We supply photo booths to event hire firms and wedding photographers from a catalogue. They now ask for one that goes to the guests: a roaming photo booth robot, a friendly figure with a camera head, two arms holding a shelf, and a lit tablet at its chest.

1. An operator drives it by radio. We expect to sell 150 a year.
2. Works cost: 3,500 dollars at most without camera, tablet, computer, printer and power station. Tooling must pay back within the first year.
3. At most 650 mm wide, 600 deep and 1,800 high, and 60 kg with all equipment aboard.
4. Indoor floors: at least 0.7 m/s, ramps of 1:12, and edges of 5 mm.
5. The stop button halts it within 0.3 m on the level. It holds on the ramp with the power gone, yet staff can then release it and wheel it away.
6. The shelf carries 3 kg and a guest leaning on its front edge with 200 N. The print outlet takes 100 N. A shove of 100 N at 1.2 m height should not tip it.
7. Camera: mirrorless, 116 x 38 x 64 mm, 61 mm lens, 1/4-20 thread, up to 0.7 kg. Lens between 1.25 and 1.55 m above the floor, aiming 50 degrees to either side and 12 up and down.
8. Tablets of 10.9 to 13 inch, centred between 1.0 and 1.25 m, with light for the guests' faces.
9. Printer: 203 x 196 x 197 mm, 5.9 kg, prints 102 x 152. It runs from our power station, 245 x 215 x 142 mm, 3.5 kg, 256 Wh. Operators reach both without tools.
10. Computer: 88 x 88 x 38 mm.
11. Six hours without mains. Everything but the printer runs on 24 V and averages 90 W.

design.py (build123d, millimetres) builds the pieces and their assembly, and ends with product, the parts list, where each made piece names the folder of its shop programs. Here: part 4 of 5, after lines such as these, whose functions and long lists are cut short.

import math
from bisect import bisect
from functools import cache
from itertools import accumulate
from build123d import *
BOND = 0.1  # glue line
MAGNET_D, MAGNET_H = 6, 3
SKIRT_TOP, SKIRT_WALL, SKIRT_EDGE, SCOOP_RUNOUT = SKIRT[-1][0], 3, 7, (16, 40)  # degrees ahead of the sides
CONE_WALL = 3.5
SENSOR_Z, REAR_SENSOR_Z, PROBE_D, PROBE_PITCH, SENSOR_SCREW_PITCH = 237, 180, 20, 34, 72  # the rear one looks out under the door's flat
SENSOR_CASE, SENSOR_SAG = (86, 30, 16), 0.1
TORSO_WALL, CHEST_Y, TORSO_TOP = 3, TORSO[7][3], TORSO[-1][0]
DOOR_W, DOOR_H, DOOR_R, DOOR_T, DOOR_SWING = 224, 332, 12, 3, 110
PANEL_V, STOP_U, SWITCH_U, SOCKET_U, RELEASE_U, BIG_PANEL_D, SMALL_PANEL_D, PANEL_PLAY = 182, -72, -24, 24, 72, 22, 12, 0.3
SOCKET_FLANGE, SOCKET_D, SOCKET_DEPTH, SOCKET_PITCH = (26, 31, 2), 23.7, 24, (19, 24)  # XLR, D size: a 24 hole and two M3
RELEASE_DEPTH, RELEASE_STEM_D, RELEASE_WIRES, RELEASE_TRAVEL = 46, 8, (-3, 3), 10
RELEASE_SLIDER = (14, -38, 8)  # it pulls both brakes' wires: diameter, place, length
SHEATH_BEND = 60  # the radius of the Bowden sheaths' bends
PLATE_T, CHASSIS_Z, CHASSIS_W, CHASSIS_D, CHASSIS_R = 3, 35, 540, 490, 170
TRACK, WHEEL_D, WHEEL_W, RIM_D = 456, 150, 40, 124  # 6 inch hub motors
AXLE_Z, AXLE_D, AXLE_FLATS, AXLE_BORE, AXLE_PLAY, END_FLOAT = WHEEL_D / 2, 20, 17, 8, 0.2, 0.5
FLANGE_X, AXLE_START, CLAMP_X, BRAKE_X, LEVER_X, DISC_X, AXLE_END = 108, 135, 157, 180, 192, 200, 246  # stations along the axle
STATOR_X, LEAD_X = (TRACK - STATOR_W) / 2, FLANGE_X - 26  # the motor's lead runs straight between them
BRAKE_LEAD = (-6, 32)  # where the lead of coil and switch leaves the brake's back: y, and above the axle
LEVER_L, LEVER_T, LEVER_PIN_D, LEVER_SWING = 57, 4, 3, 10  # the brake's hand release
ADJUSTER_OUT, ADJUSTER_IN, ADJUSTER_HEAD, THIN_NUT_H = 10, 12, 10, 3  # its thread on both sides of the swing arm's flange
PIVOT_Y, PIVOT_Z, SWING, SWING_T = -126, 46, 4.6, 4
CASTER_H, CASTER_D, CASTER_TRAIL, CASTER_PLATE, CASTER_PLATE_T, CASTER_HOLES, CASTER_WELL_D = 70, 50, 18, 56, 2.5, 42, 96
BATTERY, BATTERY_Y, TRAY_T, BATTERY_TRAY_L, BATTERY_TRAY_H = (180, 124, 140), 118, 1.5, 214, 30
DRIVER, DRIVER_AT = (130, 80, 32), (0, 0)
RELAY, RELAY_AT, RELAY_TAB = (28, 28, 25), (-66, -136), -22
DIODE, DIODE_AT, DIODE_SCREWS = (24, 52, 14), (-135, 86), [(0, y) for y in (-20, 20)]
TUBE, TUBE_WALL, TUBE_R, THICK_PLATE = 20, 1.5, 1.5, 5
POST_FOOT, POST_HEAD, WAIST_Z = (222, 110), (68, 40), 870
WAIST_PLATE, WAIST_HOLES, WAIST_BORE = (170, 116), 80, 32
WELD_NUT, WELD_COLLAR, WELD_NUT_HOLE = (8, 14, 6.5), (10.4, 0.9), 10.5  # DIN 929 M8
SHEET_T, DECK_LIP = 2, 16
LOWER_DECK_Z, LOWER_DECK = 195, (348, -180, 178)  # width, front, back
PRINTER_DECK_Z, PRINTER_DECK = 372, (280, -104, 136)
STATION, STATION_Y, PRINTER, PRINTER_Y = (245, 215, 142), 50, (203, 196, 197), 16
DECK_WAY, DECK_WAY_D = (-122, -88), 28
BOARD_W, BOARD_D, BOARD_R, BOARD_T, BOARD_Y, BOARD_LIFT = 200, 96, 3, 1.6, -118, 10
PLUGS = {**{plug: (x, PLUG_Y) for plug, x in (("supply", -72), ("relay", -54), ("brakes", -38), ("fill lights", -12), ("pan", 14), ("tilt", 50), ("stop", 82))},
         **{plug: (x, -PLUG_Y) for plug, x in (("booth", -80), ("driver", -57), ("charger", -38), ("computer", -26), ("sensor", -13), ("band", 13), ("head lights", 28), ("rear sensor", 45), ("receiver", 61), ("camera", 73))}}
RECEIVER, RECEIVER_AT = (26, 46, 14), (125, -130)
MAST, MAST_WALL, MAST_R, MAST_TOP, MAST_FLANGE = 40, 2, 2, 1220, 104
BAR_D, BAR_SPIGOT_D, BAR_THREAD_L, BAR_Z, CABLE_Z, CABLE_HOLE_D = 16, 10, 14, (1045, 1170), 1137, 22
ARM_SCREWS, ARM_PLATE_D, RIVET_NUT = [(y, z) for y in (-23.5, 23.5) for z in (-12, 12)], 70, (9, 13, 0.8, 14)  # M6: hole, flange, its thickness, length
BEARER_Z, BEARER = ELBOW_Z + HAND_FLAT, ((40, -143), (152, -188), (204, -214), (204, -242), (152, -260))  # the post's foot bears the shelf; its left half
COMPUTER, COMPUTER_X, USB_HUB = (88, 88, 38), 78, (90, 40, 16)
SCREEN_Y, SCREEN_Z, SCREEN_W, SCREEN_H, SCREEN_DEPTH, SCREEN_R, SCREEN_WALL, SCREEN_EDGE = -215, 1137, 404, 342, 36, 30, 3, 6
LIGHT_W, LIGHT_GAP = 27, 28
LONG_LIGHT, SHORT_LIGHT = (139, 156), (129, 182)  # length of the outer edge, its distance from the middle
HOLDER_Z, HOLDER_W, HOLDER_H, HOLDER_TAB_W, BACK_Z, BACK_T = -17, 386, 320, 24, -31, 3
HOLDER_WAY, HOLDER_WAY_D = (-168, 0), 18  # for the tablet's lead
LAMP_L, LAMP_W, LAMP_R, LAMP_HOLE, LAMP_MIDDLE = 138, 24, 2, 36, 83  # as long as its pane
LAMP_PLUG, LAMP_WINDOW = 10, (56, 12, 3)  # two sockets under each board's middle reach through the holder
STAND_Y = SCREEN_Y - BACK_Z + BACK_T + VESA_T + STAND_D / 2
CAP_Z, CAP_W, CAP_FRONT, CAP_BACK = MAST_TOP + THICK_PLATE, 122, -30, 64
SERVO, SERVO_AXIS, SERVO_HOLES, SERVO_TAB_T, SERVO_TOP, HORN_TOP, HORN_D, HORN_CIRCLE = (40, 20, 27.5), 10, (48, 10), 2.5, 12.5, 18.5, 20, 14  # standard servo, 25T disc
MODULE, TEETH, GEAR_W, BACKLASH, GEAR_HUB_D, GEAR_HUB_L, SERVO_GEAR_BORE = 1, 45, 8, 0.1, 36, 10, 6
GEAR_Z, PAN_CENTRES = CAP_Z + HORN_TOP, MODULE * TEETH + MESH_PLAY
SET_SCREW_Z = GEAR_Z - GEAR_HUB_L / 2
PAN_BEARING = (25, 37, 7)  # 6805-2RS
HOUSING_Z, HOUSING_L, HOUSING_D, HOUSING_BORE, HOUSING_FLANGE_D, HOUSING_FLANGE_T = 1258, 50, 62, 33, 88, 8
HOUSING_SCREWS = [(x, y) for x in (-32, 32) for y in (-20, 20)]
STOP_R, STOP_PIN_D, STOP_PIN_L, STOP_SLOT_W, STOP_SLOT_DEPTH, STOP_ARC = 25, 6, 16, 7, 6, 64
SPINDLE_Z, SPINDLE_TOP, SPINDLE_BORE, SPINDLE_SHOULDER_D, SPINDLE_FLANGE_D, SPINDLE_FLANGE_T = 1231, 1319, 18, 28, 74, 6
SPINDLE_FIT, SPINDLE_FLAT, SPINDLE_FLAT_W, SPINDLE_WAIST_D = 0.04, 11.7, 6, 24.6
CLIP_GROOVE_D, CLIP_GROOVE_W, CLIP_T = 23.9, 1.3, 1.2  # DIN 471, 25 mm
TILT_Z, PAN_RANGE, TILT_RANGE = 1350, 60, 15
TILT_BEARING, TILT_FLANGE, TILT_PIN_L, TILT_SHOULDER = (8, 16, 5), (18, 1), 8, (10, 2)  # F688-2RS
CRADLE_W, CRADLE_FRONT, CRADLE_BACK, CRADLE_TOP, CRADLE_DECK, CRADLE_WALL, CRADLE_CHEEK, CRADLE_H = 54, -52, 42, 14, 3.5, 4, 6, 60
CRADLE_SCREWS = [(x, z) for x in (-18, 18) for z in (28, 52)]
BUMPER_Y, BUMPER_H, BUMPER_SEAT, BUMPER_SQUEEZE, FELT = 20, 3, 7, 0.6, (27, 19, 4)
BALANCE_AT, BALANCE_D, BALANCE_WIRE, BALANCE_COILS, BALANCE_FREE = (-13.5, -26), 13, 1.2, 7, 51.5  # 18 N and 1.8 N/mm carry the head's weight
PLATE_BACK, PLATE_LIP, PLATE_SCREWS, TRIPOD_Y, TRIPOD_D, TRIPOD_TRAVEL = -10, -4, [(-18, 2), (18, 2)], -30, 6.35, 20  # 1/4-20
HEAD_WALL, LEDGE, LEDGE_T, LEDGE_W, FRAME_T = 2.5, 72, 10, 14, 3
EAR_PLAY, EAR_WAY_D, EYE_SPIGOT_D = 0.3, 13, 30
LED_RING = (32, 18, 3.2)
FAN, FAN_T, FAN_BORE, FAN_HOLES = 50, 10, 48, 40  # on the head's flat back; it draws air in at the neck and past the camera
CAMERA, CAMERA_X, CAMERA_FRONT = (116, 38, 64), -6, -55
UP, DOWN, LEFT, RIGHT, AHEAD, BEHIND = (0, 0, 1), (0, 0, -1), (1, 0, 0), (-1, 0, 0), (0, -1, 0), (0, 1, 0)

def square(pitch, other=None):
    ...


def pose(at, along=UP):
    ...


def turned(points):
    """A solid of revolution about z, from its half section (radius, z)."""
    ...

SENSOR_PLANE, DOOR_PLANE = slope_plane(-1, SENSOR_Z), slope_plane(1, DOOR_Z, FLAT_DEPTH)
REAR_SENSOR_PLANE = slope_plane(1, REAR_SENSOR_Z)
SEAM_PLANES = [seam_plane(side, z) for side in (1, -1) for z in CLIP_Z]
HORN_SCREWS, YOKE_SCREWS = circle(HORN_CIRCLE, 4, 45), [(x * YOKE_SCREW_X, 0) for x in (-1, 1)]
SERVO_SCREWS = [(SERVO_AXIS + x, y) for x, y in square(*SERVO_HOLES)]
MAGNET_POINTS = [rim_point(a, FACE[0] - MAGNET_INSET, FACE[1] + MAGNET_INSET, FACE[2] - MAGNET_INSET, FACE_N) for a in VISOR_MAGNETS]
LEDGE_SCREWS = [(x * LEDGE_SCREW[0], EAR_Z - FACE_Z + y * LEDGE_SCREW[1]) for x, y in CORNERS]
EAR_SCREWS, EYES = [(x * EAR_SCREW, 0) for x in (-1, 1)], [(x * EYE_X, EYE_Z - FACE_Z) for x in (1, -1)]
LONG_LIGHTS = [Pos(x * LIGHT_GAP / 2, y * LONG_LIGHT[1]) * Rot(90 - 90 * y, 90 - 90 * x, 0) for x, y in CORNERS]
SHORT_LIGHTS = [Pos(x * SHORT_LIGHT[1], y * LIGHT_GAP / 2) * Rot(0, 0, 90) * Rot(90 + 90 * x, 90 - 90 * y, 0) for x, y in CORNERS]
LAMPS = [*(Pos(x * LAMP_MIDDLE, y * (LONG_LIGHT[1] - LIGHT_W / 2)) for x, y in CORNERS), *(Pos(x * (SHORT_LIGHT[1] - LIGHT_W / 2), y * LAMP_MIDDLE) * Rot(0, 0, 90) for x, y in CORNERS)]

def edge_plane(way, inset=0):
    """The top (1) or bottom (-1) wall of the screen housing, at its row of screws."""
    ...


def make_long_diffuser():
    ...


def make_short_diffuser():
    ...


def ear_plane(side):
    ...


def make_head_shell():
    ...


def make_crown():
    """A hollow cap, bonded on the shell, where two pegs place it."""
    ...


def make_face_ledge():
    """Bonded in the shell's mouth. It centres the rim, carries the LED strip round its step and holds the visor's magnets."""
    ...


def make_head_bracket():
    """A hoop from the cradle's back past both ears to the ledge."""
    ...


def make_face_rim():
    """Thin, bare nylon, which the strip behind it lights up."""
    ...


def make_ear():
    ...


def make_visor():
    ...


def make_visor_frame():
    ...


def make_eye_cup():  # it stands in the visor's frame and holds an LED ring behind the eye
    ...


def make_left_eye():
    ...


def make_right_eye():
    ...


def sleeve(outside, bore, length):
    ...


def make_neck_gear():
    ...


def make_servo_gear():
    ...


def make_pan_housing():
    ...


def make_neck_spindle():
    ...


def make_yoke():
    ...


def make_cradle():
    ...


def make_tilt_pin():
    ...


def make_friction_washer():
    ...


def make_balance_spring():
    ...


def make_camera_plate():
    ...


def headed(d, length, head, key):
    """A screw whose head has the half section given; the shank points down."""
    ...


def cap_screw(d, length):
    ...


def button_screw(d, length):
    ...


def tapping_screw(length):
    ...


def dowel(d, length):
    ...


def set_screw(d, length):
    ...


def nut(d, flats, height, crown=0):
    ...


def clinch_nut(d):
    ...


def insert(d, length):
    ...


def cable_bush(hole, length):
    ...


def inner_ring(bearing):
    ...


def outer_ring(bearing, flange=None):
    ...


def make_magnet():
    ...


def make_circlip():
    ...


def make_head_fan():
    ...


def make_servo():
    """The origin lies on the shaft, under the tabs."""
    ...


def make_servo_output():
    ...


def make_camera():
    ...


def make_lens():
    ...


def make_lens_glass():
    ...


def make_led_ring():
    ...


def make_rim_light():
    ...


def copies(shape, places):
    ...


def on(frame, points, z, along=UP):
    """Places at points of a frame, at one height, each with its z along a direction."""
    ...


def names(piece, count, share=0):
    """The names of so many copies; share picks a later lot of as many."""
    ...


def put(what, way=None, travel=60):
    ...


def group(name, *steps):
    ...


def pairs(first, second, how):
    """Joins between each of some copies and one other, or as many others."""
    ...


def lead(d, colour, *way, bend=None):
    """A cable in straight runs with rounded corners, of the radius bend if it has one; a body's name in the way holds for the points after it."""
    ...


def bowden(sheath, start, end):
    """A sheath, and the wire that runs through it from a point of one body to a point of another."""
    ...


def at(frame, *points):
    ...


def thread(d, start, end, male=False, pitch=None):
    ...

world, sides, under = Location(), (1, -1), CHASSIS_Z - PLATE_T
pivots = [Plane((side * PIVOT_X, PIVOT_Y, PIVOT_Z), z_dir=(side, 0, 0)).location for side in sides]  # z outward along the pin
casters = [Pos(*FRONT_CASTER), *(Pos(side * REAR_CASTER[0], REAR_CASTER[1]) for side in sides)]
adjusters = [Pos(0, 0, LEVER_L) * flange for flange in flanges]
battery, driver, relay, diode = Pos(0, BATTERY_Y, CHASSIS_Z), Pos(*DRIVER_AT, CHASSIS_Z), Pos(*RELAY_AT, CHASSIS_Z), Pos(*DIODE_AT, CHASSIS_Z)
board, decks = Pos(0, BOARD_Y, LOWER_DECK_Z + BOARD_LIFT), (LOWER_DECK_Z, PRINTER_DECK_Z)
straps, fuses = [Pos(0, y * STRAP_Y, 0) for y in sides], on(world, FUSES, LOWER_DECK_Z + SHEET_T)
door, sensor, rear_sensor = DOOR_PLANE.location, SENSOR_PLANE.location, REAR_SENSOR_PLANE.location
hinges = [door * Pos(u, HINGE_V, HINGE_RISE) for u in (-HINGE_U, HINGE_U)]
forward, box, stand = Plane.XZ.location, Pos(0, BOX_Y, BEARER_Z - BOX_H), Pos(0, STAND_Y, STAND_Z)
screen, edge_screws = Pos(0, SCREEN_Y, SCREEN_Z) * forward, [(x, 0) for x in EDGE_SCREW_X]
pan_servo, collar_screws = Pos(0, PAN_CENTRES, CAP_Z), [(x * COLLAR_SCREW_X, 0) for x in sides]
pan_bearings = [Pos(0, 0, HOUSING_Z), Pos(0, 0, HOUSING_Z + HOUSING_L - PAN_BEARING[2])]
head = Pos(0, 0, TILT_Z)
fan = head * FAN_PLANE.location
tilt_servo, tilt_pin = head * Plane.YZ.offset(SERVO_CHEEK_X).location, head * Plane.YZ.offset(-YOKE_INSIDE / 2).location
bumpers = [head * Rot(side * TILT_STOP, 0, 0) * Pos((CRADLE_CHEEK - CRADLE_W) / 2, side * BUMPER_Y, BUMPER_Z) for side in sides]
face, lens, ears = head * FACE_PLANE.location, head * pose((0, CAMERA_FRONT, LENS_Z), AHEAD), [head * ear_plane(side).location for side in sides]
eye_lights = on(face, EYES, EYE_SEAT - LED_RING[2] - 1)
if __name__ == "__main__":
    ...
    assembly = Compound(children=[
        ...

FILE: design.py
        *copies(make_long_diffuser(), [screen * Pos(0, 0, -SCREEN_WALL / 2) * place for place in LONG_LIGHTS]),  # Long diffuser
        *copies(make_short_diffuser(), [screen * Pos(0, 0, -SCREEN_WALL / 2) * place for place in SHORT_LIGHTS]),  # Short diffuser
        *copies(button_screw(3, 8), [p for way in sides for p in on(screen * edge_plane(way).location, edge_screws, BOND)]),  # Edge screw
        *copies(make_servo(), [pan_servo, tilt_servo]),  # Servo
        *copies(make_servo_output(), [pan_servo, tilt_servo]),  # Servo output
        *copies(cap_screw(3, 8), on(pan_servo, SERVO_SCREWS, SERVO_TAB_T)),  # Pan servo screw
        Pos(0, PAN_CENTRES, GEAR_Z) * Rot(0, 0, 90) * make_servo_gear(),  # Servo gear-1

        *copies(cap_screw(3, 12), on(pan_servo, HORN_SCREWS, HORN_TOP + GEAR_W)),  # Gear screw
        *copies(sleeve(10, 5.3, HOUSING_Z - CAP_Z), on(world, HOUSING_SCREWS, CAP_Z)),  # Pan spacer
        Pos(0, 0, HOUSING_Z) * make_pan_housing(),  # Pan housing-1
        *copies(cap_screw(5, 45), on(world, HOUSING_SCREWS, MAST_TOP, DOWN)),  # Pan screw
        *copies(inner_ring(PAN_BEARING), pan_bearings),  # Pan bearing inner ring
        *copies(outer_ring(PAN_BEARING), pan_bearings),  # Pan bearing outer ring
        Pos(0, 0, SPINDLE_Z) * make_neck_spindle(),  # Neck spindle-1
        Pos(0, 0, HOUSING_Z - CLIP_T) * make_circlip(),  # Circlip-1
        Pos(0, STOP_R, SPINDLE_TOP - STOP_PIN_L) * dowel(STOP_PIN_D, STOP_PIN_L),  # Stop pin-1
        Pos(0, 0, GEAR_Z) * Rot(0, 0, 90) * make_neck_gear(),  # Neck gear-1
        pose((0, -SPINDLE_FLAT - 6, SET_SCREW_Z), AHEAD) * set_screw(4, 6),  # Neck gear screw-1
        head * make_yoke(),  # Yoke-1
        Pos(0, 0, SPINDLE_TOP + PLATE_T) * cable_bush(SPINDLE_BORE, 8),  # Neck bush-1
        Pos(*BALANCE_AT, SPINDLE_TOP) * cap_screw(5, 6),  # Spring guide screw-1
        Pos(*BALANCE_AT, SPINDLE_TOP) * make_balance_spring(),  # Balance spring-1
        *copies(button_screw(4, 10), on(world, YOKE_SCREWS, SPINDLE_TOP + PLATE_T)),  # Yoke screw
        *copies(button_screw(3, 6), on(tilt_servo, HORN_SCREWS, HORN_TOP + PLATE_T)),  # Horn screw
        tilt_pin * make_tilt_pin(),  # Tilt pin-1
        tilt_pin * pose((0, 0, -PLATE_T), DOWN) * button_screw(4, 10),  # Tilt pin screw-1
        tilt_pin * Pos(0, 0, TILT_SHOULDER[1]) * inner_ring(TILT_BEARING),  # Tilt bearing inner ring-1
        tilt_pin * Pos(0, 0, TILT_SHOULDER[1]) * outer_ring(TILT_BEARING, TILT_FLANGE),  # Tilt bearing outer ring-1
        head * pose((-CRADLE_W / 2, 0, 0), RIGHT) * make_friction_washer(),  # Friction washer-1
        head * make_cradle(),  # Cradle-1
        *copies(tapping_screw(9.5), on(tilt_servo, SERVO_SCREWS, SERVO_TAB_T)),  # Tilt servo screw
        *copies(turned([(0, 0), (3, 0), (2.5, -BUMPER_H), (0, -BUMPER_H)]), bumpers),  # Tilt bumper
        *copies(insert(4, 6), on(head * forward, PLATE_SCREWS, -CRADLE_FRONT)),  # Cradle insert
        head * make_head_shell(),  # Head shell-1
        head * make_crown(),  # Crown-1
        head * make_head_bracket(),  # Head bracket-1
        face * make_face_ledge(),  # Face ledge-1
        *copies(tapping_screw(9.5), on(face, LEDGE_SCREWS, LEDGE - LEDGE_T - PLATE_T, DOWN)),  # Ledge screw
        fan * make_head_fan(),  # Head fan-1
        *copies(button_screw(3, 20), on(fan, square(FAN_HOLES), -HEAD_WALL, DOWN)),  # Fan screw
        *copies(nut(3, 5.5, 2.4, 1.6), on(fan, square(FAN_HOLES), FAN_T)),  # Fan nut
        face * make_rim_light(),  # Rim light-1
        face * make_face_rim(),  # Face rim-1
        *copies(clinch_nut(4), on(head * forward, CRADLE_SCREWS, -CRADLE_BACK - PLATE_T, DOWN)),  # Head nut
        *copies(cap_screw(4, 10), on(head * forward, CRADLE_SCREWS, CRADLE_WALL - CRADLE_BACK)),  # Head screw
        *copies(cable_bush(EAR_WAY_D, 5), [ear * pose((0, 0, -PLATE_T), DOWN) for ear in ears]),  # Ear bush
        *copies(make_ear(), ears),  # Ear
        *copies(tapping_screw(9.5), [p for ear in ears for p in on(ear, EAR_SCREWS, -PLATE_T, DOWN)]),  # Ear screw
        *copies(make_led_ring(), ears + eye_lights),  # LED ring
        head * make_camera_plate(),  # Camera plate-1
        *copies(button_screw(4, 8), on(head * forward, PLATE_SCREWS, SHEET_T - CRADLE_FRONT)),  # Camera plate screw
        head * make_camera(),  # Camera-1
        lens * make_lens(),  # Lens-1
        lens * make_lens_glass(),  # Lens glass-1
        head * pose((0, TRIPOD_Y, CRADLE_TOP), DOWN) * headed(TRIPOD_D, 7, [(5.5, 0), (5.5, 3)], 4),  # Camera screw-1
        face * make_visor_frame(),  # Visor frame-1
        *copies(make_magnet(), on(face, MAGNET_POINTS, LEDGE) + on(face, MAGNET_POINTS, LEDGE - MAGNET_H)),  # Visor magnet
        *copies(make_eye_cup(), on(face, EYES, LEDGE + FRAME_T)),  # Eye cup
        face * make_left_eye(),  # Left eye-1
        face * make_right_eye(),  # Right eye-1
        face * make_visor(),  # Visor-1
    ])

    STEEL, ALUMINIUM, BENT_ALUMINIUM, NYLON = "mild steel S235", "aluminium 6061-T6", "aluminium 5052-H32", "PA12"
    WHITE, BLACK = "#f4f5f6 paint", "black paint"
    made = {
        (STEEL, BLACK): ["Chassis plate", "Battery tray", "Frame post", "Frame foot", "Deck tab", "Waist plate",
                         "Mast flange", "Mast", "Mast cap", "Shoulder beam", "Arm plate", "Chest bar"],
        (STEEL, WHITE): ["Screen post", "Post foot", "VESA plate"],
        ("structural steel S355", BLACK): ["Left swing arm", "Right swing arm", "Twist beam"],
        (STEEL, "zinc steel"): ["Seam clip", "Holder bar"],
        ("stainless steel 303", "stainless steel"): ["Pivot pin", "Guide post", "Tilt pin"],
        ("phosphor bronze", "bronze"): ["Pivot bush"],
        ("spring steel", "spring steel"): ["Drive spring", "Balance spring"],
        (ALUMINIUM, "aluminium"): ["Axle clamp", "Pivot block", "Caster bridge", "Caster carrier", "Spring seat", "Post spacer", "Pan housing", "Neck spindle", "Neck gear"],
        (BENT_ALUMINIUM, "aluminium"): ["Lower deck", "Printer deck", "Hinge backing", "Holder plate", "Yoke", "Camera plate", "Head bracket"],
        (BENT_ALUMINIUM, WHITE): ["Door", "Print chute", "Computer box"],
        ("acetal (POM)", "white plastic"): ["Servo gear"],
        ("ABS", WHITE): ["Skirt", "Skirt foot", "Cone ring", "Cone front", "Cone back", "Waist ring", "Torso front", "Torso back", "Screen front", "Screen back", "Head shell"],
        ("ABS", "white plastic"): ["Face ledge"],
        ("ABS", "black plastic"): ["Visor frame"],
        ("PA6", WHITE): ["Left arm", "Right arm"],
        (NYLON, WHITE): ["Collar"],
        (NYLON, "#b9bcc0 paint"): ["Neck sleeve"],
        (NYLON, "#e6f1ff plastic"): ["Face rim"],
        (NYLON, "black plastic"): ["Cradle", "Eye cup"],
        ("resin", WHITE): ["Crown"],
        ("resin", "#f8fbff plastic"): ["Ear"],
        ("resin", "#bfe0ff plastic"): ["Left eye", "Right eye"],
        ("acrylic", "#070b10 plastic"): ["Visor"],
        ("acrylic", "#ffffff plastic"): ["Long diffuser", "Short diffuser"],
        ("acrylic", "clear"): ["Shelf"],
        ("foam", "black foam"): ["Tablet pad"],
        ("felt", "grey felt"): ["Friction washer"],
        ("FR4", "green plastic"): ["Control board"],
        ("FR4", "white plastic"): ["Light board"],
    }
    standard = {
        "ISO7380 M3x6": ["Board screw", "Light screw", "Bar screw", "Horn screw"], "ISO7380 M3x8": ["Edge screw"], "ISO7380 M3x10": ["Sensor screw"], "ISO7380 M3x12": ["Socket screw"],
        "ISO7380 M3x20": ["Fan screw"],
        "ISO10642 M4x8": ["Seam screw"], "ISO7380 M4x8": ["Neck screw", "Camera plate screw"], "ISO7380 M4x10": ["Yoke screw", "Tilt pin screw"],
        "ISO7380 M4x12": ["Door screw", "Collar screw"], "ISO7380 M4x16": ["Box screw"], "ISO7380 M4x20": ["Hinge screw"],
        "ISO7380 M5x8": ["Tray screw"], "ISO7380 M5x10": ["Caster screw"], "ISO7380 M5x25": ["Waist screw"], "ISO7380 M5x12": ["Skirt screw"], "ISO7380 M5x22": ["Holder screw"],
        "ISO7380 M6x12": ["Pivot block screw", "Pivot screw", "Guide screw", "Torso screw"], "ISO7380 M6x65": ["Shelf bolt"],
        "ISO4762 M3x8": ["Pan servo screw"], "ISO4762 M3x12": ["Gear screw"], "ISO4762 M4x10": ["Driver screw", "Head screw"],
        "ISO4762 M5x6": ["Spring guide screw"], "ISO4762 M5x10": ["Deck screw"], "ISO4762 M5x16": ["Seat screw"], "ISO4762 M5x45": ["Pan screw"],
        "ISO4762 M6x12": ["Foot screw", "Beam screw"], "ISO4762 M6x16": ["Arm screw"], "ISO4762 M6x50": ["Carrier bolt"], "ISO4762 M6x70": ["Post bolt", "Clamp bolt"], "ISO4762 M8x20": ["Mast screw"],
        "ISO4026 M4x6": ["Neck gear screw"], "TAPPING 2.9x9.5": ["Tilt servo screw", "Ear screw", "Ledge screw"],
        "ISO4035 M6": ["Adjuster nut"], "ISO10511 M3": ["Socket nut", "Fan nut"], "ISO10511 M4": ["Hinge nut", "Door nut"], "DIN1587 M6": ["Dome nut"],
        "CLINCH M3": ["Holder nut", "Edge nut"], "CLINCH M4": ["Driver nut", "Seam nut", "Box nut", "Head nut"],
        "CLINCH M5": ["Tray nut", "Deck nut"], "CLINCH M6": ["Carrier nut", "Foot nut", "Beam nut", "Clamp nut"],
        "INSERT M4x6": ["Cradle insert"], "INSERT M5x7": ["Ring insert"], "STANDOFF M3x10": ["Board standoff"],
        "NYLON M4": ["Box washer"], "ISO7089 M6": ["Shelf washer"],
        "ISO2338 4x12": ["Clamp dowel"], "ISO2338 6x16": ["Stop pin"], "MAGNET 6x3": ["Door magnet", "Visor magnet"], "FOOT 6x3": ["Tilt bumper"],
        "BEARING 6805": ["Pan bearing inner ring", "Pan bearing outer ring"],
    }
    HUB_MOTOR = ("geared brushless hub motor 6 inch, 24 V 60 W, 4 N m at 140 rpm, with Hall sensors, polyurethane tyre 150 x 40, "
                 "spring-applied brake 3.6 N m at the wheel, 12 V 5 W, hand release lever and its switch")
    RELEASE, CASTER = "twist-lock pull control for two Bowden cables, 22 mm panel mount, 10 mm travel", "swivel caster 50 mm, polyurethane wheel, 40 kg"
    SERVO_UNIT, HINGE = "metal-geared servo 7.4 V 30 kg cm with 25T aluminium disc", "torque hinge 1 N m with 110 degree stop"
    CAMERA_UNIT, TABLET_UNIT, TILT_RACE = "mirrorless camera with 15-45 mm lens and 7.4 V dummy battery", "tablet 12.9 inch", "flanged ball bearing F688-2RS"
    units = {  # name in the catalogue, material, finish, grams
        "Hub motor": (HUB_MOTOR, "steel", "steel", 1550), "Hub motor shell": (HUB_MOTOR, ALUMINIUM, "black paint", 650), "Brake disc": (HUB_MOTOR, "steel", "blackened steel", 50),
        "Wheel tread": (HUB_MOTOR, "TPU", "dark grey rubber", 260), "Brake lever": (HUB_MOTOR, "steel", "zinc steel", 25),
        "Release barrel": (RELEASE, "zinc", "chrome", 70), "Release knob": (RELEASE, "steel", "yellow plastic", 40), "Cable adjuster": ("Bowden cable adjuster M6 x 22", "brass", "chrome", 8),
        "Caster plate": (CASTER, "steel", "zinc steel", 90), "Caster fork": (CASTER, "steel", "zinc steel", 85), "Caster wheel": (CASTER, "TPU", "#dcdcd6 rubber", 45),
        "Battery": ("LiFePO4 battery pack 24 V 25 Ah with 30 A protection board, thermistor and charge port with common minus", "PVC", "#1f5fbf plastic", 4900),
        "Battery strap": ("webbing strap 25 x 800 with cam buckle", "fabric", "black fabric", 42),
        "Station strap": ("webbing strap 25 x 900 with cam buckle", "fabric", "black fabric", 45), "Printer strap": ("webbing strap 25 x 900 with cam buckle", "fabric", "black fabric", 45),
        "Motor driver": ("two-channel brushless motor driver 24 V, 2 x 8 A", ALUMINIUM, "black paint", 280),
        "Drive relay": ("power relay 30 A, coil 24 V 70 mA, with fixing tab", "PA6", "black plastic", 35),
        "Radio receiver": ("radio receiver 2.4 GHz 5 V with failsafe", "ABS", "black plastic", 15),
        "Power station": ("portable power station 256 Wh 300 W, with its own switch and charger", "ABS", "dark grey plastic", 3500),
        "Printer": ("dye-sublimation photo printer 102 x 152, 130 W", "ABS", "dark grey plastic", 5900),
        "Computer": ("mini computer 9 to 36 V 25 W with fan, starts with its supply", "ABS", "light grey plastic", 250),
        "USB hub": ("powered USB hub 9 to 36 V, 4 ports, one with 30 W USB-C charging", "ABS", "light grey plastic", 90),
        "Rim light": ("addressable RGB LED strip 4 mm wide, 5 V 5 W, self-adhesive", "silicone", "white rubber", 8),
        "Light band": ("addressable RGB LED strip 5 V 6 W in silicone sleeve, self-adhesive", "silicone", "#b5dcff rubber", 70),
        "Obstacle sensor": ("ultrasonic range sensor 5 V, two probes", "ABS", "black plastic", 35),
        "Skirt post": ("hexagon standoff M5 x 100, male and female", "steel", "zinc steel", 42), "Collar post": ("hexagon standoff M4 x 50, male and female", "brass", "brass", 17),
        "Holder spacer": ("round spacer 15 x 5.3 x 12", ALUMINIUM, "aluminium", 5), "Pan spacer": ("round spacer 10 x 5.3 x 33", ALUMINIUM, "aluminium", 5),
        "Carrier spacer": ("round spacer 12 x 6.4 x 35", ALUMINIUM, "aluminium", 8),
        "Hand sleeve": ("round spacer 10 x 6.4 x 52", ALUMINIUM, "aluminium", 6.5), "Arm nut": ("blind rivet nut M6", STEEL, "zinc steel", 4),
        "Weld nut": ("hexagon weld nut DIN 929 M8", STEEL, "black paint", 6), "Post plug": ("tube end plug 50 x 25", "LDPE", "white plastic", 6),
        "Hinge base": (HINGE, "zinc", "black paint", 25), "Hinge flap": (HINGE, "zinc", "black paint", 18),
        "Stop button": ("emergency stop button 22 mm, normally closed, 24 V 3 A", "PA6", "red plastic", 45), "Main switch": ("rotary main switch 22 mm, 24 V 20 A", "PA6", "black plastic", 45),
        "Fuse holder": ("panel fuse holder with 20 A fuse", "PA6", "black plastic", 12), "Charge fuse holder": ("panel fuse holder with 7.5 A fuse", "PA6", "black plastic", 12),
        "Charging socket": ("charging socket XLR, female, D size, 3 poles, 50 V 16 A", "zinc", "black paint", 28),
        "Charge diode": ("Schottky blocking diode module 60 V 20 A with insulated base", "PA6", "black plastic", 30), "Head fan": ("fan 50 x 10, 5 V 0.8 W, 18 m3/h", "PBT-GF30", "black plastic", 18),
        "Large panel nut": ("panel nut M22 x 1", "PA6", "black plastic", 2), "Small panel nut": ("panel nut M12 x 1", "brass", "chrome", 2),
        "Tablet": (TABLET_UNIT, ALUMINIUM, "black plastic", 560), "Tablet display": (TABLET_UNIT, "glass", "#c3c8c6 plastic", 120),
        "Servo": (SERVO_UNIT, ALUMINIUM, "black plastic", 60), "Servo output": (SERVO_UNIT, ALUMINIUM, "aluminium", 5),
        **{piece: (f"cable grommet for a {hole} hole in {wall} sheet", "rubber", "black rubber", 2) for piece, hole, wall in (
            ("Deck grommet", DECK_WAY_D, SHEET_T), ("Motor grommet", CABLE_HOLE_D, SWING_T),
            ("Mast grommet", CABLE_HOLE_D, MAST_WALL), ("Post grommet", CABLE_HOLE_D, TUBE_WALL), ("Holder grommet", HOLDER_WAY_D, SHEET_T))},
        **{piece: (f"ribbed push-in cable bush for a {hole} hole", "PA6", "black plastic", 2) for piece, hole in (("Waist bush", WAIST_BORE), ("Screen bush", CABLE_HOLE_D), ("Neck bush", SPINDLE_BORE), ("Ear bush", EAR_WAY_D))},
        "Circlip": ("circlip DIN 471 25 x 1.2", "spring steel", "blackened steel", 2),
        "Tilt bearing inner ring": (TILT_RACE, "bearing steel 100Cr6", "steel", 1.5), "Tilt bearing outer ring": (TILT_RACE, "bearing steel 100Cr6", "steel", 3),
        "LED ring": ("ring of 8 addressable RGB LEDs, 5 V 2 W", "FR4", "white plastic", 3),
        "Camera": (CAMERA_UNIT, "PC", "black plastic", 390), "Lens": (CAMERA_UNIT, "PC", "#3b4147 plastic", 120), "Lens glass": (CAMERA_UNIT, "glass", "#0b1a20 plastic", 2),
        "Camera screw": ("camera screw 1/4-20 x 7", "stainless steel 304", "stainless steel", 4),
    }
    post_l = SKIRT_TOP - SKIRT_WALL - CHASSIS_Z
    threads = {
        "Cable adjuster": [thread(6, (0, 0, ADJUSTER_OUT), (0, 0, -ADJUSTER_IN), True)],
        "Obstacle sensor": [thread(3, (x * SENSOR_SCREW_PITCH / 2, 0, -CONE_WALL - SENSOR_SAG), (x * SENSOR_SCREW_PITCH / 2, 0, -CONE_WALL - SENSOR_SAG - 8)) for x in sides],
        "Skirt post": [thread(5, (0, 0, 0), (0, 0, -10), True), thread(5, (0, 0, post_l), (0, 0, post_l - 15))],
        "Collar post": [thread(4, (0, 0, 0), (0, 0, -6), True), thread(4, (0, 0, TORSO_TOP - CAP_Z), (0, 0, TORSO_TOP - CAP_Z - 12))],
        "Weld nut": [thread(WELD_NUT[0], (0, 0, -WELD_COLLAR[1]), (0, 0, WELD_NUT[2]))], "Arm nut": [thread(6, (0, 0, RIVET_NUT[2]), (0, 0, -RIVET_NUT[3]))],
        **{part: [thread(d, (0, 0, 0), (0, 0, -12), True, 1)] for d, parts in ((BIG_PANEL_D, ("Stop button", "Main switch", "Release barrel")), (SMALL_PANEL_D, ("Fuse holder", "Charge fuse holder"))) for part in parts},
        "Large panel nut": [thread(BIG_PANEL_D, (0, 0, 0), (0, 0, 4), pitch=1)], "Small panel nut": [thread(SMALL_PANEL_D, (0, 0, 0), (0, 0, 3), pitch=1)],
        "Servo output": [thread(3, (*p, HORN_TOP), (*p, HORN_TOP - 3)) for p in HORN_SCREWS],
        "Camera": [thread(TRIPOD_D, (0, TRIPOD_Y, CRADLE_TOP + SHEET_T), (0, TRIPOD_Y, CRADLE_TOP + SHEET_T + 6), pitch=1.27)],  # 1/4-20
        "Camera screw": [thread(TRIPOD_D, (0, 0, 0), (0, 0, -7), True, 1.27)],
    }
    pieces = {piece: {"folder": piece.lower().replace(" ", "_"), "material": material, "finish": finish} for (material, finish), lot in made.items() for piece in lot}
    pieces |= {piece: {"bought": size} for size, lot in standard.items() for piece in lot}
    pieces |= {piece: dict(zip(("bought", "material", "finish", "grams"), facts)) for piece, facts in units.items()}
    for piece, cut in threads.items():
        pieces[piece]["threads"] = cut
    for piece in ("Dome nut", "Shelf washer", "Sensor screw"):
        pieces[piece]["finish"] = "blackened steel"
    for piece in ("Edge screw", "Light screw"):
        pieces[piece]["finish"] = "zinc steel"
    pieces["Circlip"]["flexible"] = True

    hand_of, caster_of = ("left", "right"), ("front", "rear left", "rear right")
    bodies = {"chassis": []}
    for k, hand in enumerate(hand_of):
        bodies[f"{hand} wheel"] = [f"Hub motor shell-{k + 1}", f"Wheel tread-{k + 1}", f"Brake disc-{k + 1}"]
        swinging = {"Pivot pin": 1, "Pivot screw": 2, "Hub motor": 1, "Axle clamp": 2, "Clamp dowel": 2, "Clamp nut": 4, "Clamp bolt": 4,
                    "Beam nut": 2, "Beam screw": 2, "Motor grommet": 1, "Cable adjuster": 1, "Adjuster nut": 2}
        bodies[f"{hand} swing arm"] = [f"{hand.title()} swing arm-1", *(copy for piece, count in swinging.items() for copy in names(piece, count, k))]
        bodies[f"{hand} brake lever"] = [f"Brake lever-{k + 1}"]
    bodies["left swing arm"].append("Twist beam-1")
    bodies["release knob"] = ["Release knob-1"]
    for k, caster in enumerate(caster_of):
        bodies[f"{caster} fork"], bodies[f"{caster} roller"] = [f"Caster fork-{k + 1}"], [f"Caster wheel-{k + 1}"]
    bodies["door"] = ["Door-1", "Print chute-1", *names("Hinge flap", 2), *names("Door screw", 8), *names("Door nut", 8), *names("Door magnet", 2)]
    bodies["pan pinion"] = ["Servo output-1", "Servo gear-1", *names("Gear screw", 4)]
    bodies["neck"] = ["Neck spindle-1", "Circlip-1", "Stop pin-1", "Neck gear-1", "Neck gear screw-1", *names("Pan bearing inner ring", 2), "Yoke-1", *names("Yoke screw", 2),
                      "Neck sleeve-1", *names("Neck screw", 2), "Neck bush-1", "Spring guide screw-1", "Balance spring-1", "Servo output-2", *names("Horn screw", 4), "Tilt pin-1", "Tilt pin screw-1", "Tilt bearing inner ring-1"]
    bodies["head"] = ["Cradle-1", "Servo-2", *names("Tilt servo screw", 4), "Tilt bearing outer ring-1", "Friction washer-1", *names("Tilt bumper", 2), *names("Cradle insert", 2),
                      "Head shell-1", "Crown-1", "Head bracket-1", "Face ledge-1", *names("Ledge screw", 4), *names("Fan nut", 4), *names("Eye cup", 2),
                      "Rim light-1", "Face rim-1", *names("Head nut", 4), *names("Head screw", 4), *names("Ear", 2), *names("Ear bush", 2), *names("Ear screw", 4), *names("LED ring", 4),
                      "Camera plate-1", *names("Camera plate screw", 2), "Camera-1", "Lens-1", "Lens glass-1", "Camera screw-1", "Head fan-1", *names("Fan screw", 4),
                      "Visor frame-1", *names("Visor magnet", 8), "Left eye-1", "Right eye-1", "Visor-1"]

    joints = [
        *({"name": f"{hand} suspension", "type": "hinge", "on": "chassis", "moves": f"{hand} swing arm", "at": list(pivot.position), "axis": LEFT, "range": [-SWING, SWING]}
          for hand, pivot in zip(hand_of, pivots)),  # a wheel drops only where the floor falls away
        *({"name": f"{hand} wheel", "type": "hinge", "on": f"{hand} swing arm", "moves": f"{hand} wheel", "at": [side * TRACK / 2, 0, AXLE_Z], "axis": LEFT} for hand, side in zip(hand_of, sides)),
        *({"name": f"{caster} swivel", "type": "hinge", "on": "chassis", "moves": f"{caster} fork", "at": list((c * Pos(0, 0, CASTER_H - 6)).position), "axis": UP}
          for caster, c in zip(caster_of, casters)),
        *({"name": f"{caster} roller", "type": "hinge", "on": f"{caster} fork", "moves": f"{caster} roller", "at": list((c * Pos(0, CASTER_TRAIL, CASTER_D / 2)).position), "axis": LEFT}
          for caster, c in zip(caster_of, casters)),
        {"name": "brake release", "type": "slide", "on": "chassis", "moves": "release knob", "at": list(at(door, (RELEASE_U, PANEL_V, 0))[0]), "axis": list(DOOR_PLANE.z_dir),
         "range": [0, RELEASE_TRAVEL], "holds_by": ["Release knob-1", "Release barrel-1"]},
        *({"name": f"{hand} brake lever", "type": "hinge", "on": f"{hand} swing arm", "moves": f"{hand} brake lever", "at": [side * LEVER_X, 0, AXLE_Z], "axis": [0, -side, 0],
           "range": [0, LEVER_SWING]} for hand, side in zip(hand_of, sides)),
        {"name": "door", "type": "hinge", "on": "chassis", "moves": "door", "at": list(hinges[0].position), "axis": LEFT, "range": [0, DOOR_SWING], "holds_by": ["Hinge flap-1", "Hinge base-1"]},
        {"name": "pan", "type": "hinge", "on": "chassis", "moves": "neck", "at": [0, 0, HOUSING_Z + HOUSING_L / 2], "axis": UP, "range": [-PAN_RANGE, PAN_RANGE]},
        {"name": "pan pinion", "type": "hinge", "on": "chassis", "moves": "pan pinion", "at": [0, PAN_CENTRES, CAP_Z + SERVO_TOP], "axis": UP},
        {"name": "tilt", "type": "hinge", "on": "neck", "moves": "head", "at": [0, 0, TILT_Z], "axis": LEFT, "range": [-TILT_RANGE, TILT_RANGE]},
    ]

    # Frame, mast and screen post are MIG welded. Plastics are bonded with methacrylate; small electronics, pads and the light band sit on adhesive tape.
    # Medium thread locker goes only on screws and set screws that join metal to metal, away from plastics. It would craze acrylic and ABS:
    # every screw through a plastic piece goes in dry, hand-tight, with a nylon patch on its thread or in a lock nut.
    joins = [
        *pairs(names("Pivot bush", 4), names("Pivot block", 2), "press"),
        *pairs(names("Tray nut", 4) + names("Driver nut", 7) + names("Foot nut", 8) + names("Carrier nut", 10), "Chassis plate-1", "press"),
        *pairs(names("Clamp dowel", 4), ["Axle clamp-1", "Axle clamp-3"], "press"),
        *(join for nuts in (names("Beam nut", 4), names("Clamp nut", 8)) for join in pairs(nuts, ["Left swing arm-1", "Right swing arm-1"], "press")),
        *pairs(names("Frame foot", 4), names("Frame post", 4), "weld"), *pairs(names("Frame post", 4) + names("Weld nut", 4), "Waist plate-1", "weld"),
        *pairs(names("Deck tab", 4), names("Frame post", 4), "weld"), *pairs(names("Deck tab", 4, 1), names("Frame post", 4), "weld"),
        *pairs(names("Deck nut", 8), ["Lower deck-1", "Printer deck-1"], "press"), *pairs(names("Board standoff", 6), "Lower deck-1", "press"),
        *(join for straps_of, load, plate in (("Battery strap", "Battery-1", "Chassis plate-1"), ("Station strap", "Power station-1", "Lower deck-1"), ("Printer strap", "Printer-1", "Printer deck-1"))
          for tied in (load, plate) for join in pairs(names(straps_of, 2), tied, "tie")),
        ["Radio receiver-1", "Lower deck-1", "glue"], *pairs(["Skirt foot-1", "Light band-1"], "Skirt-1", "glue"), *pairs(names("Ring insert", 6), "Cone ring-1", "press"),
        *pairs(["Cone ring-1", *names("Seam clip", 6)], "Cone front-1", "glue"), *pairs(names("Seam nut", 6), names("Seam clip", 6), "press"),
        *pairs(names("Door magnet", 4), ["Door-1", "Cone back-1"], "glue"),
        ["Waist bush-1", "Waist plate-1", "press"], ["Screen bush-1", "VESA plate-1", "press"], ["Neck bush-1", "Neck spindle-1", "press"],
        *pairs(["Mast flange-1", "Mast cap-1", *names("Shoulder beam", 2), *names("Chest bar", 4)], "Mast-1", "weld"), *pairs(names("Arm plate", 2), names("Shoulder beam", 2), "weld"),
        *pairs(names("Arm nut", 8), ["Left arm-1", "Right arm-1"], "crimp"), *pairs(names("Hand sleeve", 2), ["Left arm-1", "Right arm-1"], "press"),
        *pairs(names("Box nut", 4), "Computer box-1", "press"), *pairs(["Computer-1", "USB hub-1"], "Computer box-1", "glue"),
        *pairs(["Post foot-1", "VESA plate-1"], "Screen post-1", "weld"), ["Post plug-1", "Screen post-1", "press"],
        *pairs(names("Holder nut", 32) + names("Edge nut", 6), "Holder plate-1", "press"), *pairs(names("Tablet pad", 2), "Holder plate-1", "glue"),
        *pairs(names("Long diffuser", 4) + names("Short diffuser", 4), "Screen front-1", "glue"),
        *pairs(names("Pan bearing inner ring", 2) + ["Stop pin-1"], "Neck spindle-1", "press"),
        ["Circlip-1", "Neck spindle-1", "snap"], ["Tilt bearing inner ring-1", "Tilt pin-1", "press"],
        *pairs(["Tilt bearing outer ring-1", *names("Cradle insert", 2)], "Cradle-1", "press"), *pairs(["Friction washer-1", *names("Tilt bumper", 2)], "Cradle-1", "glue"),
        *pairs(["Crown-1", "Face ledge-1", "Face rim-1"], "Head shell-1", "glue"), ["Rim light-1", "Face ledge-1", "glue"], *pairs(names("Head nut", 4) + names("Ear bush", 2), "Head bracket-1", "press"),
        *pairs(names("LED ring", 2), "Head bracket-1", "glue"), *pairs(names("LED ring", 2, 1), names("Eye cup", 2), "glue"), *pairs(["Left eye-1", "Right eye-1"], names("Eye cup", 2), "glue"),
        *pairs(names("Visor magnet", 8), ["Visor frame-1", "Face ledge-1"], "glue"), *pairs(names("Visor magnet", 4), names("Visor magnet", 4, 1), "magnet"),
        *pairs([*names("Eye cup", 2), "Visor-1"], "Visor frame-1", "glue"),
    ]

    outside, inside = tuple(DOOR_PLANE.z_dir), tuple(-DOOR_PLANE.z_dir)
    edge_ways = [Plane(screen * edge_plane(way).location).z_dir for way in sides]
    order = []
    for k, (hand, out, back) in enumerate((("left", LEFT, RIGHT), ("right", RIGHT, LEFT))):
        n = k + 1
        order += [
            group(f"{hand} saddle", put(f"Axle clamp-{2 * k + 1}"), put(names("Clamp dowel", 2, k), DOWN, 25)),
            group(f"{hand} pivot", put(f"Pivot block-{n}"), put(f"Pivot bush-{2 * k + 1}", out, 25), put(f"Pivot bush-{2 * k + 2}", back, 25), put(f"Pivot pin-{n}", back, 90)),
            group(f"{hand} adjuster", put(f"Cable adjuster-{n}"), put(f"Adjuster nut-{2 * k + 1}", out, 25)),
            group(f"{hand} drive", put(f"{hand.title()} swing arm-1"), put(names("Beam nut", 2, k), out, 10), put(names("Clamp nut", 4, k), DOWN, 10), put(f"Motor grommet-{n}", back, 10),
                  put(f"@{hand} adjuster", back, 25), put(f"Adjuster nut-{2 * k + 2}", out, 15), put(f"@{hand} saddle", UP, 40),
                  put([f"{part}-{n}" for part in ("Hub motor", "Hub motor shell", "Wheel tread", "Brake disc", "Brake lever")], UP, 110),
                  put(f"Axle clamp-{2 * k + 2}", UP, 50), put(names("Clamp bolt", 4, k), UP, 80),
                  put(f"@{hand} pivot", AHEAD, 40), put(f"Pivot screw-{2 * k + 1}", out, 20), put(f"Pivot screw-{2 * k + 2}", back, 20)),
            group(f"{hand} arm", put(f"{hand.title()} arm-1"), put(names("Arm nut", 4, k), back, 25), put(f"Hand sleeve-{n}", DOWN, 90)),
        ]
    order += [
        *(group(f"{caster} caster", put(f"Caster carrier-{k}" if k else "Caster bridge-1"), put([f"Caster {part}-{k + 1}" for part in ("plate", "fork", "wheel")], DOWN), put(names("Caster screw", 4, k), DOWN, 90))
          for k, caster in enumerate(caster_of)),
        put("Chassis plate-1"), put(names("Tray nut", 4) + names("Driver nut", 7) + names("Foot nut", 8) + names("Carrier nut", 10), DOWN, 10),
        put("@left drive", UP, 160), put("@right drive", UP, 160), put("Twist beam-1", UP, 110), put(names("Beam screw", 2), RIGHT, 25), put(names("Beam screw", 2, 1), LEFT, 25),
        put(names("Pivot block screw", 4), DOWN, 25),
        put(names("Carrier spacer", 10), UP, 40), *(put(f"@{caster} caster", UP, 100) for caster in caster_of), put(names("Carrier bolt", 10), UP, 60),
        put(names("Guide post", 2), UP, 130), put(names("Guide screw", 2), DOWN, 25),
        put(names("Drive spring", 2), UP, 110), put(names("Spring seat", 2), UP, 110), put(names("Seat screw", 2), UP, 70),
        put("Battery tray-1", UP, 130), put(names("Tray screw", 4), UP, 130),
        put(["Motor driver-1", "Drive relay-1", "Charge diode-1"], UP, 160), put(names("Driver screw", 7), UP, 160),
        group("lower deck", put("Lower deck-1"), put(names("Deck nut", 4), UP, 10), put("Deck grommet-1", UP, 10), put(names("Board standoff", 6), DOWN, 30), put("Control board-1", UP, 20),
              put(names("Board screw", 6), UP, 20), put("Radio receiver-1", UP, 30), put(["Fuse holder-1", "Charge fuse holder-1"], UP, 50), put(names("Small panel nut", 2), DOWN, 50)),
        group("printer deck", put("Printer deck-1"), put(names("Deck nut", 4, 1), UP, 10)),
        group("frame", put("Waist plate-1"), put(names("Weld nut", 4), DOWN, 20), put(names("Frame post", 4), DOWN, 20), put(names("Frame foot", 4), DOWN, 20),
              put(names("Deck tab", 8), DOWN, 20), put("Waist bush-1", DOWN, 20), put("@printer deck", BEHIND, 260), put(names("Deck screw", 4, 1), DOWN, 20),
              put("@lower deck", BEHIND, 340), put(names("Deck screw", 4), DOWN, 20)),
        put("@frame", UP, 160), put(names("Foot screw", 8), UP, 30),
        group("door", put("Door-1"), put(names("Door magnet", 2), outside, 10), put("Print chute-1", outside, 40), put(names("Hinge base", 2) + names("Hinge flap", 2), outside, 20),
              put(names("Door screw", 8), outside, 20), put(names("Door nut", 8), inside, 20)),
        group("cone back", put("Cone back-1"), put("Obstacle sensor-2", tuple(-REAR_SENSOR_PLANE.z_dir), 30), put(names("Sensor screw", 2, 1), tuple(REAR_SENSOR_PLANE.z_dir), 20),
              put(names("Door magnet", 2, 1), outside, 10), put(["Stop button-1", "Main switch-1", "Charging socket-1"], outside, 50),
              put(["Release barrel-1", "Release knob-1"], outside, 55), put(names("Large panel nut", 3), inside, 55), put(names("Socket screw", 2), outside, 20), put(names("Socket nut", 2), inside, 30),
              put("@door", outside, 50), put(names("Hinge screw", 4), outside, 25), put("Hinge backing-1", inside, 20), put(names("Hinge nut", 4), inside, 20)),
        *(group(f"seam clip {n}", put(f"Seam clip-{n}"), put(f"Seam nut-{n}", tuple(-plane.z_dir), 10)) for n, plane in enumerate(SEAM_PLANES, 1)),

        group("cone front", put("Cone front-1"), *(put(f"@seam clip {n}", tuple(-plane.z_dir), 20) for n, plane in enumerate(SEAM_PLANES, 1)),
              put("Obstacle sensor-1", tuple(-SENSOR_PLANE.z_dir), 30), put(names("Sensor screw", 2), tuple(SENSOR_PLANE.z_dir), 20)),
        group("skirt", put("Skirt-1"), put("Skirt foot-1", DOWN, 20), put("Light band-1", AHEAD, 130)),
        group("dress", put("Cone ring-1"), put(names("Ring insert", 6), DOWN, 15), put("@cone front", AHEAD, 260), put("@skirt", DOWN, 20), put(names("Skirt post", 6), DOWN, 130)),
        # Every lead is plugged into the control board while it lies open; the mast's leads wait coiled at the waist.
        put("@dress", UP, 870), put(names("Skirt screw", 6), DOWN, 25), put("Waist ring-1", UP, 30), put(names("Waist screw", 2), UP, 40),
        group("mast", put("Mast-1"), put("Mast flange-1", DOWN, 20), put("Shoulder beam-1", LEFT, 40), put("Shoulder beam-2", RIGHT, 40), put("Arm plate-1", LEFT, 20), put("Arm plate-2", RIGHT, 20),
              put(names("Chest bar", 2), AHEAD, 40), put(names("Chest bar", 2, 1), BEHIND, 40), put("Mast cap-1", UP, 20), put("Mast grommet-1", AHEAD, 10), put("Mast grommet-2", BEHIND, 10)),
        put("@mast", UP, 100), put(names("Mast screw", 4), UP, 110),
        put("@left arm", LEFT, 30), put(names("Arm screw", 4), RIGHT, 25), put("@right arm", RIGHT, 30), put(names("Arm screw", 4, 1), LEFT, 25),
        put(["Servo-1", "Servo output-1"], UP, 40), put(names("Pan servo screw", 4), UP, 30), put("Servo gear-1", UP, 20), put(names("Gear screw", 4), UP, 20),
        # Each pan bearing is pressed on by its inner ring; the housing slides over the outer rings.
        group("pan unit", put("Neck spindle-1"), put(["Pan bearing inner ring-2", "Pan bearing outer ring-2"], DOWN, 90), put("Pan housing-1", DOWN, 90),
              put(["Pan bearing inner ring-1", "Pan bearing outer ring-1"], DOWN, 40), put("Circlip-1", DOWN, 40), put("Stop pin-1", UP, 25), put("Neck gear-1", DOWN, 30), put("Neck gear screw-1", AHEAD, 40)),
        put(names("Pan spacer", 4), UP, 40), put("@pan unit", UP, 40),
        *({"put": [f"Pan screw-{k + 1}"], "path": [[0, 0, -80], [0, 6 * y, 0]]} for k, (_, y) in enumerate(HOUSING_SCREWS)), put(names("Collar post", 2), UP, 110),
        put("Torso front-1", AHEAD, 120), put("Torso back-1", BEHIND, 120), put(names("Torso screw", 2), BEHIND, 25),
        put("Collar-1", UP, 60), put(names("Collar screw", 2), UP, 60), put("Neck sleeve-1", UP, 50), put(names("Neck screw", 2), UP, 50),
        group("screen post", put("Screen post-1"), put("Post foot-1", DOWN, 20), put("VESA plate-1", AHEAD, 20), put("Post plug-1", UP, 20), put("Post grommet-1", BEHIND, 10)),
        put(names("Post spacer", 2), AHEAD, 30), put("@screen post", AHEAD, 130), put(names("Post bolt", 2), AHEAD, 110),
        put(names("Shelf bolt", 2), UP, 75), put(names("Shelf washer", 2), DOWN, 20), put(names("Dome nut", 2), DOWN, 20),
        group("computer box", put("Computer box-1"), put(names("Box nut", 4), DOWN, 8), put(["Computer-1", "USB hub-1"], UP, 60)),
        {"put": ["Shelf-1"], "path": [[0, 0, 8], [0, -170, 0]]}, {"put": ["@computer box"], "path": [[0, 0, -4], [0, -170, 0]]}, put(names("Box washer", 4), UP, 20), put(names("Box screw", 4), UP, 30),
        group("holder", put("Holder plate-1"), put(names("Holder nut", 32), BEHIND, 20), *(put(names("Edge nut", 3, k), tuple(-way), 4) for k, way in enumerate(edge_ways)),
              put("Holder grommet-1", AHEAD, 10), put(names("Light board", 8), AHEAD, 20), put(names("Light screw", 16), AHEAD, 20), put(names("Tablet pad", 2), AHEAD, 20)),
        group("screen front", put("Screen front-1"), put(names("Long diffuser", 4) + names("Short diffuser", 4), AHEAD, 10)),
        put("Screen back-1", AHEAD, 30), put("Screen bush-1", AHEAD, 20), put(names("Holder spacer", 4), AHEAD, 30), put("@holder", AHEAD, 30), put(names("Holder screw", 4), AHEAD, 45),
        put(["Tablet-1", "Tablet display-1"], AHEAD, 30), put(names("Holder bar", 4), AHEAD, 20), put(names("Bar screw", 8), AHEAD, 20),
        put("@screen front", AHEAD, 50), *(put(names("Edge screw", 3, k), tuple(way), 15) for k, way in enumerate(edge_ways)),
        put("Yoke-1", UP, 20), put(names("Yoke screw", 2), UP, 60), put("Neck bush-1", UP, 20), put("Spring guide screw-1", UP, 20), put("Balance spring-1", UP, 20),
        group("cradle", put("Cradle-1"), put(names("Cradle insert", 2), AHEAD, 15), put(["Tilt bearing inner ring-1", "Tilt bearing outer ring-1"], RIGHT, 15), put("Tilt pin-1", RIGHT, 15),
              put("Friction washer-1", RIGHT, 15), put(names("Tilt bumper", 2), DOWN, 10), put(["Servo-2", "Servo output-2"], DOWN, 40), put(names("Tilt servo screw", 4), LEFT, 30)),
        put("@cradle", UP, 45), put(names("Horn screw", 4), LEFT, 15), put("Tilt pin screw-1", RIGHT, 15),
        group("head bracket", put("Head bracket-1"), put(names("Head nut", 4), BEHIND, 10), put("Ear bush-1", RIGHT, 10), put("Ear bush-2", LEFT, 10), put("LED ring-1", LEFT, 25), put("LED ring-2", RIGHT, 25),
              put("Face ledge-1", AHEAD, 20), put(names("Ledge screw", 4), BEHIND, 20), put(names("Visor magnet", 4, 1), AHEAD, 15), put("Rim light-1", AHEAD, 15)),
        group("head shell", put("Head shell-1"), put("Crown-1", UP, 40), put("Head fan-1", AHEAD, 190), put(names("Fan screw", 4), BEHIND, 25), put(names("Fan nut", 4), AHEAD, 180),
              put("@head bracket", AHEAD, 120), put("Face rim-1", AHEAD, 20),
              put("Ear-1", LEFT, 25), put("Ear-2", RIGHT, 25), *({"put": [screw], "path": [[-45 * side, 0, 0], [0, -180, 0]]} for k, side in enumerate(sides) for screw in names("Ear screw", 2, k)[::-1])),
        put("@head shell", UP, 100), put(names("Head screw", 4), AHEAD, 130),
        group("camera", put(["Camera-1", "Lens-1", "Lens glass-1"]), put("Camera plate-1", DOWN, 20), put("Camera screw-1", DOWN, 30)),
        put("@camera", AHEAD, 80), put(names("Camera plate screw", 2), AHEAD, 80),
        group("visor", put("Visor frame-1"), put(names("Visor magnet", 4), AHEAD, 10), put(names("Eye cup", 2), AHEAD, 10), put(names("LED ring", 2, 1), AHEAD, 10), put(["Left eye-1", "Right eye-1"], AHEAD, 10), put("Visor-1", AHEAD, 60)),
        put("@visor", AHEAD, 60),
        # All that follows goes in through the cone's open back, and comes out that way for service; the battery passes the lower deck's hatch.
        {"put": ["Battery-1"], "path": [[0, 0, 120], [0, 260, 0]]}, {"put": names("Battery strap", 2), "in_place": "threaded"},
        put("Power station-1", BEHIND, 330), {"put": names("Station strap", 2), "in_place": "threaded"}, put("Printer-1", BEHIND, 350), {"put": names("Printer strap", 2), "in_place": "threaded"},
        put("@cone back", BEHIND, 280), *(put(f"Seam screw-{n}", tuple(plane.z_dir), 15) for n, plane in enumerate(SEAM_PLANES, 1)),
    ]

    def plug(name, rise=36):
        """Out of a socket of the control board."""
        return at(board, (*PLUGS[name], BOARD_T), (*PLUGS[name], rise))

    def trunk(x, y):
        """Up in front of the printer and into the mast."""
        return [(3 * x, y - 124, PRINTER_DECK_Z - 40), (3 * x, y - 118, PRINTER_DECK_Z + PRINTER[2]), (x, y, WAIST_Z - 70)]

    def chest(x, y, z):
        """Out of the mast's front, across to the screen post and down it into the box under the shelf."""
        return [(x, y, CABLE_Z + z), (x, STAND_Y - 4, CABLE_Z + z), (x, STAND_Y - 4, BEARER_Z - 22)]

    def hub(port):
        return at(box, (port * 18 - COMPUTER_X - 4, 58, 12), (port * 18 - COMPUTER_X - 8, USB_HUB[1] / 2, 10))

    def spindle(x, y):
        """Up the hollow spindle, where the lead twists with the pan, and forward under the tilt servo."""
        return [(x, y + 2, MAST_TOP - 30), "neck", (x, y, SPINDLE_Z + 30), (x, y, SPINDLE_TOP + 11), "head"]

    def panel(u, depth, aside=0):
        return at(door, (u + aside, PANEL_V, -depth), (u + aside, PANEL_V, -depth - 36))

    def flank(side, y):
        """Down beside the decks, between two frame posts."""
        return [(side * 122, y, PRINTER_DECK_Z + PRINTER[2] + 20), (side * 160, y, PRINTER_DECK_Z), (side * 192, y, LOWER_DECK_Z + 10), (side * 186, y, LOWER_DECK_Z - 30)]

    def through_deck(x, y, rise):
        return [(DECK_WAY[0] + x, DECK_WAY[1] + y, z) for z in (LOWER_DECK_Z + BOARD_LIFT + rise, LOWER_DECK_Z - 50)]

    def top_of(unit, sizes, x, y):
        return at(unit, (x, y, sizes[2] + 26), (x, y, sizes[2]))

    def pole(y, z):
        return at(battery, (-BATTERY[0] / 2 - 30, y, z), (-BATTERY[0] / 2, y, z))

    def fuse(k, aside, drop):
        return at(fuses[k], (aside, 0, -38 - drop), (aside, 0, -38))

    def socket(unit, sizes, x, z, out):
        return at(unit, (x, -sizes[1] / 2, z), (x, -sizes[1] / 2 - out, z))

    def lamp(k, end):
        """Out of a socket under a light board, along its window and back behind the holder's nuts."""
        return at(screen * LAMPS[k], (end * (LAMP_PLUG + 5), 0, HOLDER_Z - 3), (end * (LAMP_PLUG + 11), 0, HOLDER_Z - 3), (end * (LAMP_HOLE - 4), 0, BACK_Z + 4))

    def ring_main(x, y):
        """Where the lights' chain turns, behind the holder."""
        return at(screen, (x * (SHORT_LIGHT[1] - LIGHT_W / 2), y * (LONG_LIGHT[1] - LIGHT_W / 2), BACK_Z + 4))

    def release_cable(k):
        """From the knob on the rear panel down the far flank and across to a brake's lever."""
        hand, side, wire, level = hand_of[k], sides[k], RELEASE_WIRES[1 - k], LOWER_DECK_Z - 35
        sheath = lead(5, "black", *at(door, *((RELEASE_U + wire, PANEL_V, -RELEASE_DEPTH - out) for out in (0, SHEATH_BEND))), flank(-side, -10)[0], (-side * 210, -16, level),
                      (-side * 70, side * 24, level), f"{hand} swing arm", *at(adjusters[k], (0, 0, 80), (0, 0, ADJUSTER_OUT + ADJUSTER_HEAD)), bend=SHEATH_BEND)
        return bowden(sheath, ("release knob", *at(door, (RELEASE_U + wire, PANEL_V, RELEASE_SLIDER[1]))), (f"{hand} brake lever", (side * (LEVER_X - LEVER_T / 2), 0, AXLE_Z + LEVER_L)))

    def from_stator(k):
        """Along the hub motor's hollow axle and through the swing arm's grommet."""
        return [f"{hand_of[k]} swing arm", *((sides[k] * x, 0, AXLE_Z) for x in (STATOR_X, LEAD_X)), "chassis"]

    def from_brake(k):
        """Out of the brake's back, over the axle's clamp and through the swing arm's grommet."""
        (y, rise), drop = BRAKE_LEAD, FLANGE_X + 18
        way = ((BRAKE_X, rise), (drop, rise), (drop, 0), (LEAD_X, 0))
        return [f"{hand_of[k]} swing arm", *((sides[k] * x, y, AXLE_Z + z) for x, z in way), "chassis"]

    def ear(side, aside):
        return at(head * ear_plane(side).location, (2 * aside, 0, -20), (2 * aside, 0, LED_RING[2] + 3), ((LED_RING[1] + 1) / 2 * aside, 0, BOARD_T))

    def eye(k, aside):
        return at(eye_lights[k], (11 * aside, 0, -55), (11 * aside, 0, 0))

    side_of_camera, behind_holder = CAMERA_X + CAMERA[0] / 2, (BACK_Z + HOLDER_Z - SHEET_T) / 2

    # Rails, all:
    # 24 V, LiFePO4 pack 25 Ah, 90 W on average: fuse 20 A beside its pole and main switch in the live core (2.5 mm2), then the drive relay and the control board
    #   (2.5 mm2 on an XT60, 30 A; the board's fuses are 7.5 A for itself and 5 A for the booth).
    # Stop button, 2.2 A behind a 3 A fuse: it breaks the feed of the drive relay's coil, of both brakes and of the servos' converter, so it cuts all four drives.
    #   Coils, 0.5 A behind a 1 A fuse: a high-side switch arms them, and relay and brakes have a low-side switch each. The controller reads both back before it drives.
    #   Drive relay 30 A: it feeds the motor driver, 2 x 8 A peak. The brakes open once the driver holds the wheels, and close before it lets go.
    #   Brakes, two 12 V coils in series, 0.4 A. Without current their springs close them: 3.6 N m a wheel stop the robot in about 0.2 m and hold it on a 1:12 ramp.
    #     To wheel it without power, the knob on the rear panel is pulled and locked: two Bowden cables tip the brakes' levers.
    #     Either lever's switch opens the circuit of both coils, which the controller reads, so that it will not drive with a brake released.
    #   Motor driver: three phases and five Hall wires to each motor; speed, direction and tacho on the board's driver socket. It starts and stops at 0.5 m/s2.
    #   7.4 V 5 A, board: pan servo and tilt servo, 2.4 A each at stall, with their pulses.
    # Charging socket, 29.2 V 5 A from an outside charger: through a blocking diode, which leaves its contacts dead, and a 7.5 A fuse to the pack's charge port.
    #   The charger's plug bridges pin 3 to minus, which holds the coils' high-side switch off: no drive, brakes closed.
    # 24 V 2.5 A, booth socket: the computer, 25 W, and the powered hub, which charges the tablet with up to 30 W and serves camera, printer and control board.
    #   Computer and tablet start when the main switch gives them power.
    # 12 V 3 A, board: eight light boards in a chain, 1.6 A, dimmed by the board.
    # 7.4 V 5 A, board, a converter of its own: the camera's dummy battery, 1 A.
    # 5 V 5 A, board: controller, radio receiver and both obstacle sensors 0.2 A, light band 1.2 A, four LED rings 1.6 A, rim light 1 A, head fan 0.16 A.
    # Power station, an extra: it feeds only the printer, 130 W, for 6 hours of standby and 180 prints. It is switched and charged through the door.
    # No two sockets of the control board are alike, and each is labelled.
    # Leads end in keyed plugs, have service loops at the cone's back and the visor, and are tied to decks and mast; plugs, loops and ties are left out
    cables = [
        lead(3.6, "red", *pole(4, 85)[::-1], *fuse(0, 2, 39)),
        lead(3.6, "red", *fuse(0, -2, 40)[::-1], (-165, 75, 119), *flank(-1, 40)[::-1], *panel(SWITCH_U, 40, 5)[::-1]),
        lead(3.6, "red", *panel(SWITCH_U, 40, -5), *flank(1, 0), (120, -140, 150), *top_of(relay, RELAY, 0, -9)),
        lead(3.6, "red", *top_of(relay, RELAY, 9, 0)[::-1], *top_of(driver, DRIVER, -34, -34)),
        lead(3.6, "black", *pole(-10, 105)[::-1], (-125, 44, 150), (-46, 34, 146), *top_of(driver, DRIVER, -46, 34)),
        lead(2.4, "red", *pole(14, 70)[::-1], *fuse(1, 2, 40)),
        lead(2.4, "red", *fuse(1, -2, 70)[::-1], *top_of(diode, DIODE, 0, 7)),
        lead(2.4, "red", *top_of(diode, DIODE, 0, -7)[::-1], (-168, 70, 109), *flank(-1, 30)[::-1], *panel(SOCKET_U, SOCKET_DEPTH, -4)[::-1]),
        lead(2.4, "black", *pole(-10, 70)[::-1], (-160, 70, 128), *flank(-1, 24)[::-1], *panel(SOCKET_U, SOCKET_DEPTH, 4)[::-1]),
        lead(1.6, "blue", *plug("charger"), *trunk(-9, 0)[:2], *panel(SOCKET_U, SOCKET_DEPTH)[::-1]),
        lead(3.6, "red", *plug("supply", 32), *through_deck(6, -4, 32), *top_of(relay, RELAY, -5, -9)),
        lead(3.6, "black", *plug("supply", 26), *through_deck(7, 2, 26), *top_of(driver, DRIVER, -46, -34)),
        lead(3, "grey", *plug("relay", 42), *through_deck(-5, -5, 42), *top_of(relay, RELAY, -8, 8)),
        lead(4, "yellow", *plug("stop"), *trunk(12, 0)[:2], *panel(STOP_U, 40)[::-1]),
        lead(4.5, "grey", *plug("driver", 48), *through_deck(0, -7, 48), *top_of(driver, DRIVER, -18, -34)),
        *(lead(6, "black", *from_stator(k), (side * 64, 16, AXLE_Z + 38), (side * 24, 30, AXLE_Z + 38), top_of(driver, DRIVER, side * 24, 34)[1]) for k, side in enumerate(sides)),
        *(lead(3, "grey", *from_brake(k), (side * 72, -50, AXLE_Z + 46), *through_deck(3 * side - 2, 6, 51 + 3 * side)[::-1], *plug("brakes", 51 + 3 * side)[::-1]) for k, side in enumerate(sides)),
        *release_cable(0), *release_cable(1),
        lead(2.5, "grey", *plug("receiver"), *top_of(Pos(*RECEIVER_AT, LOWER_DECK_Z + SHEET_T), RECEIVER, 0, -15)),
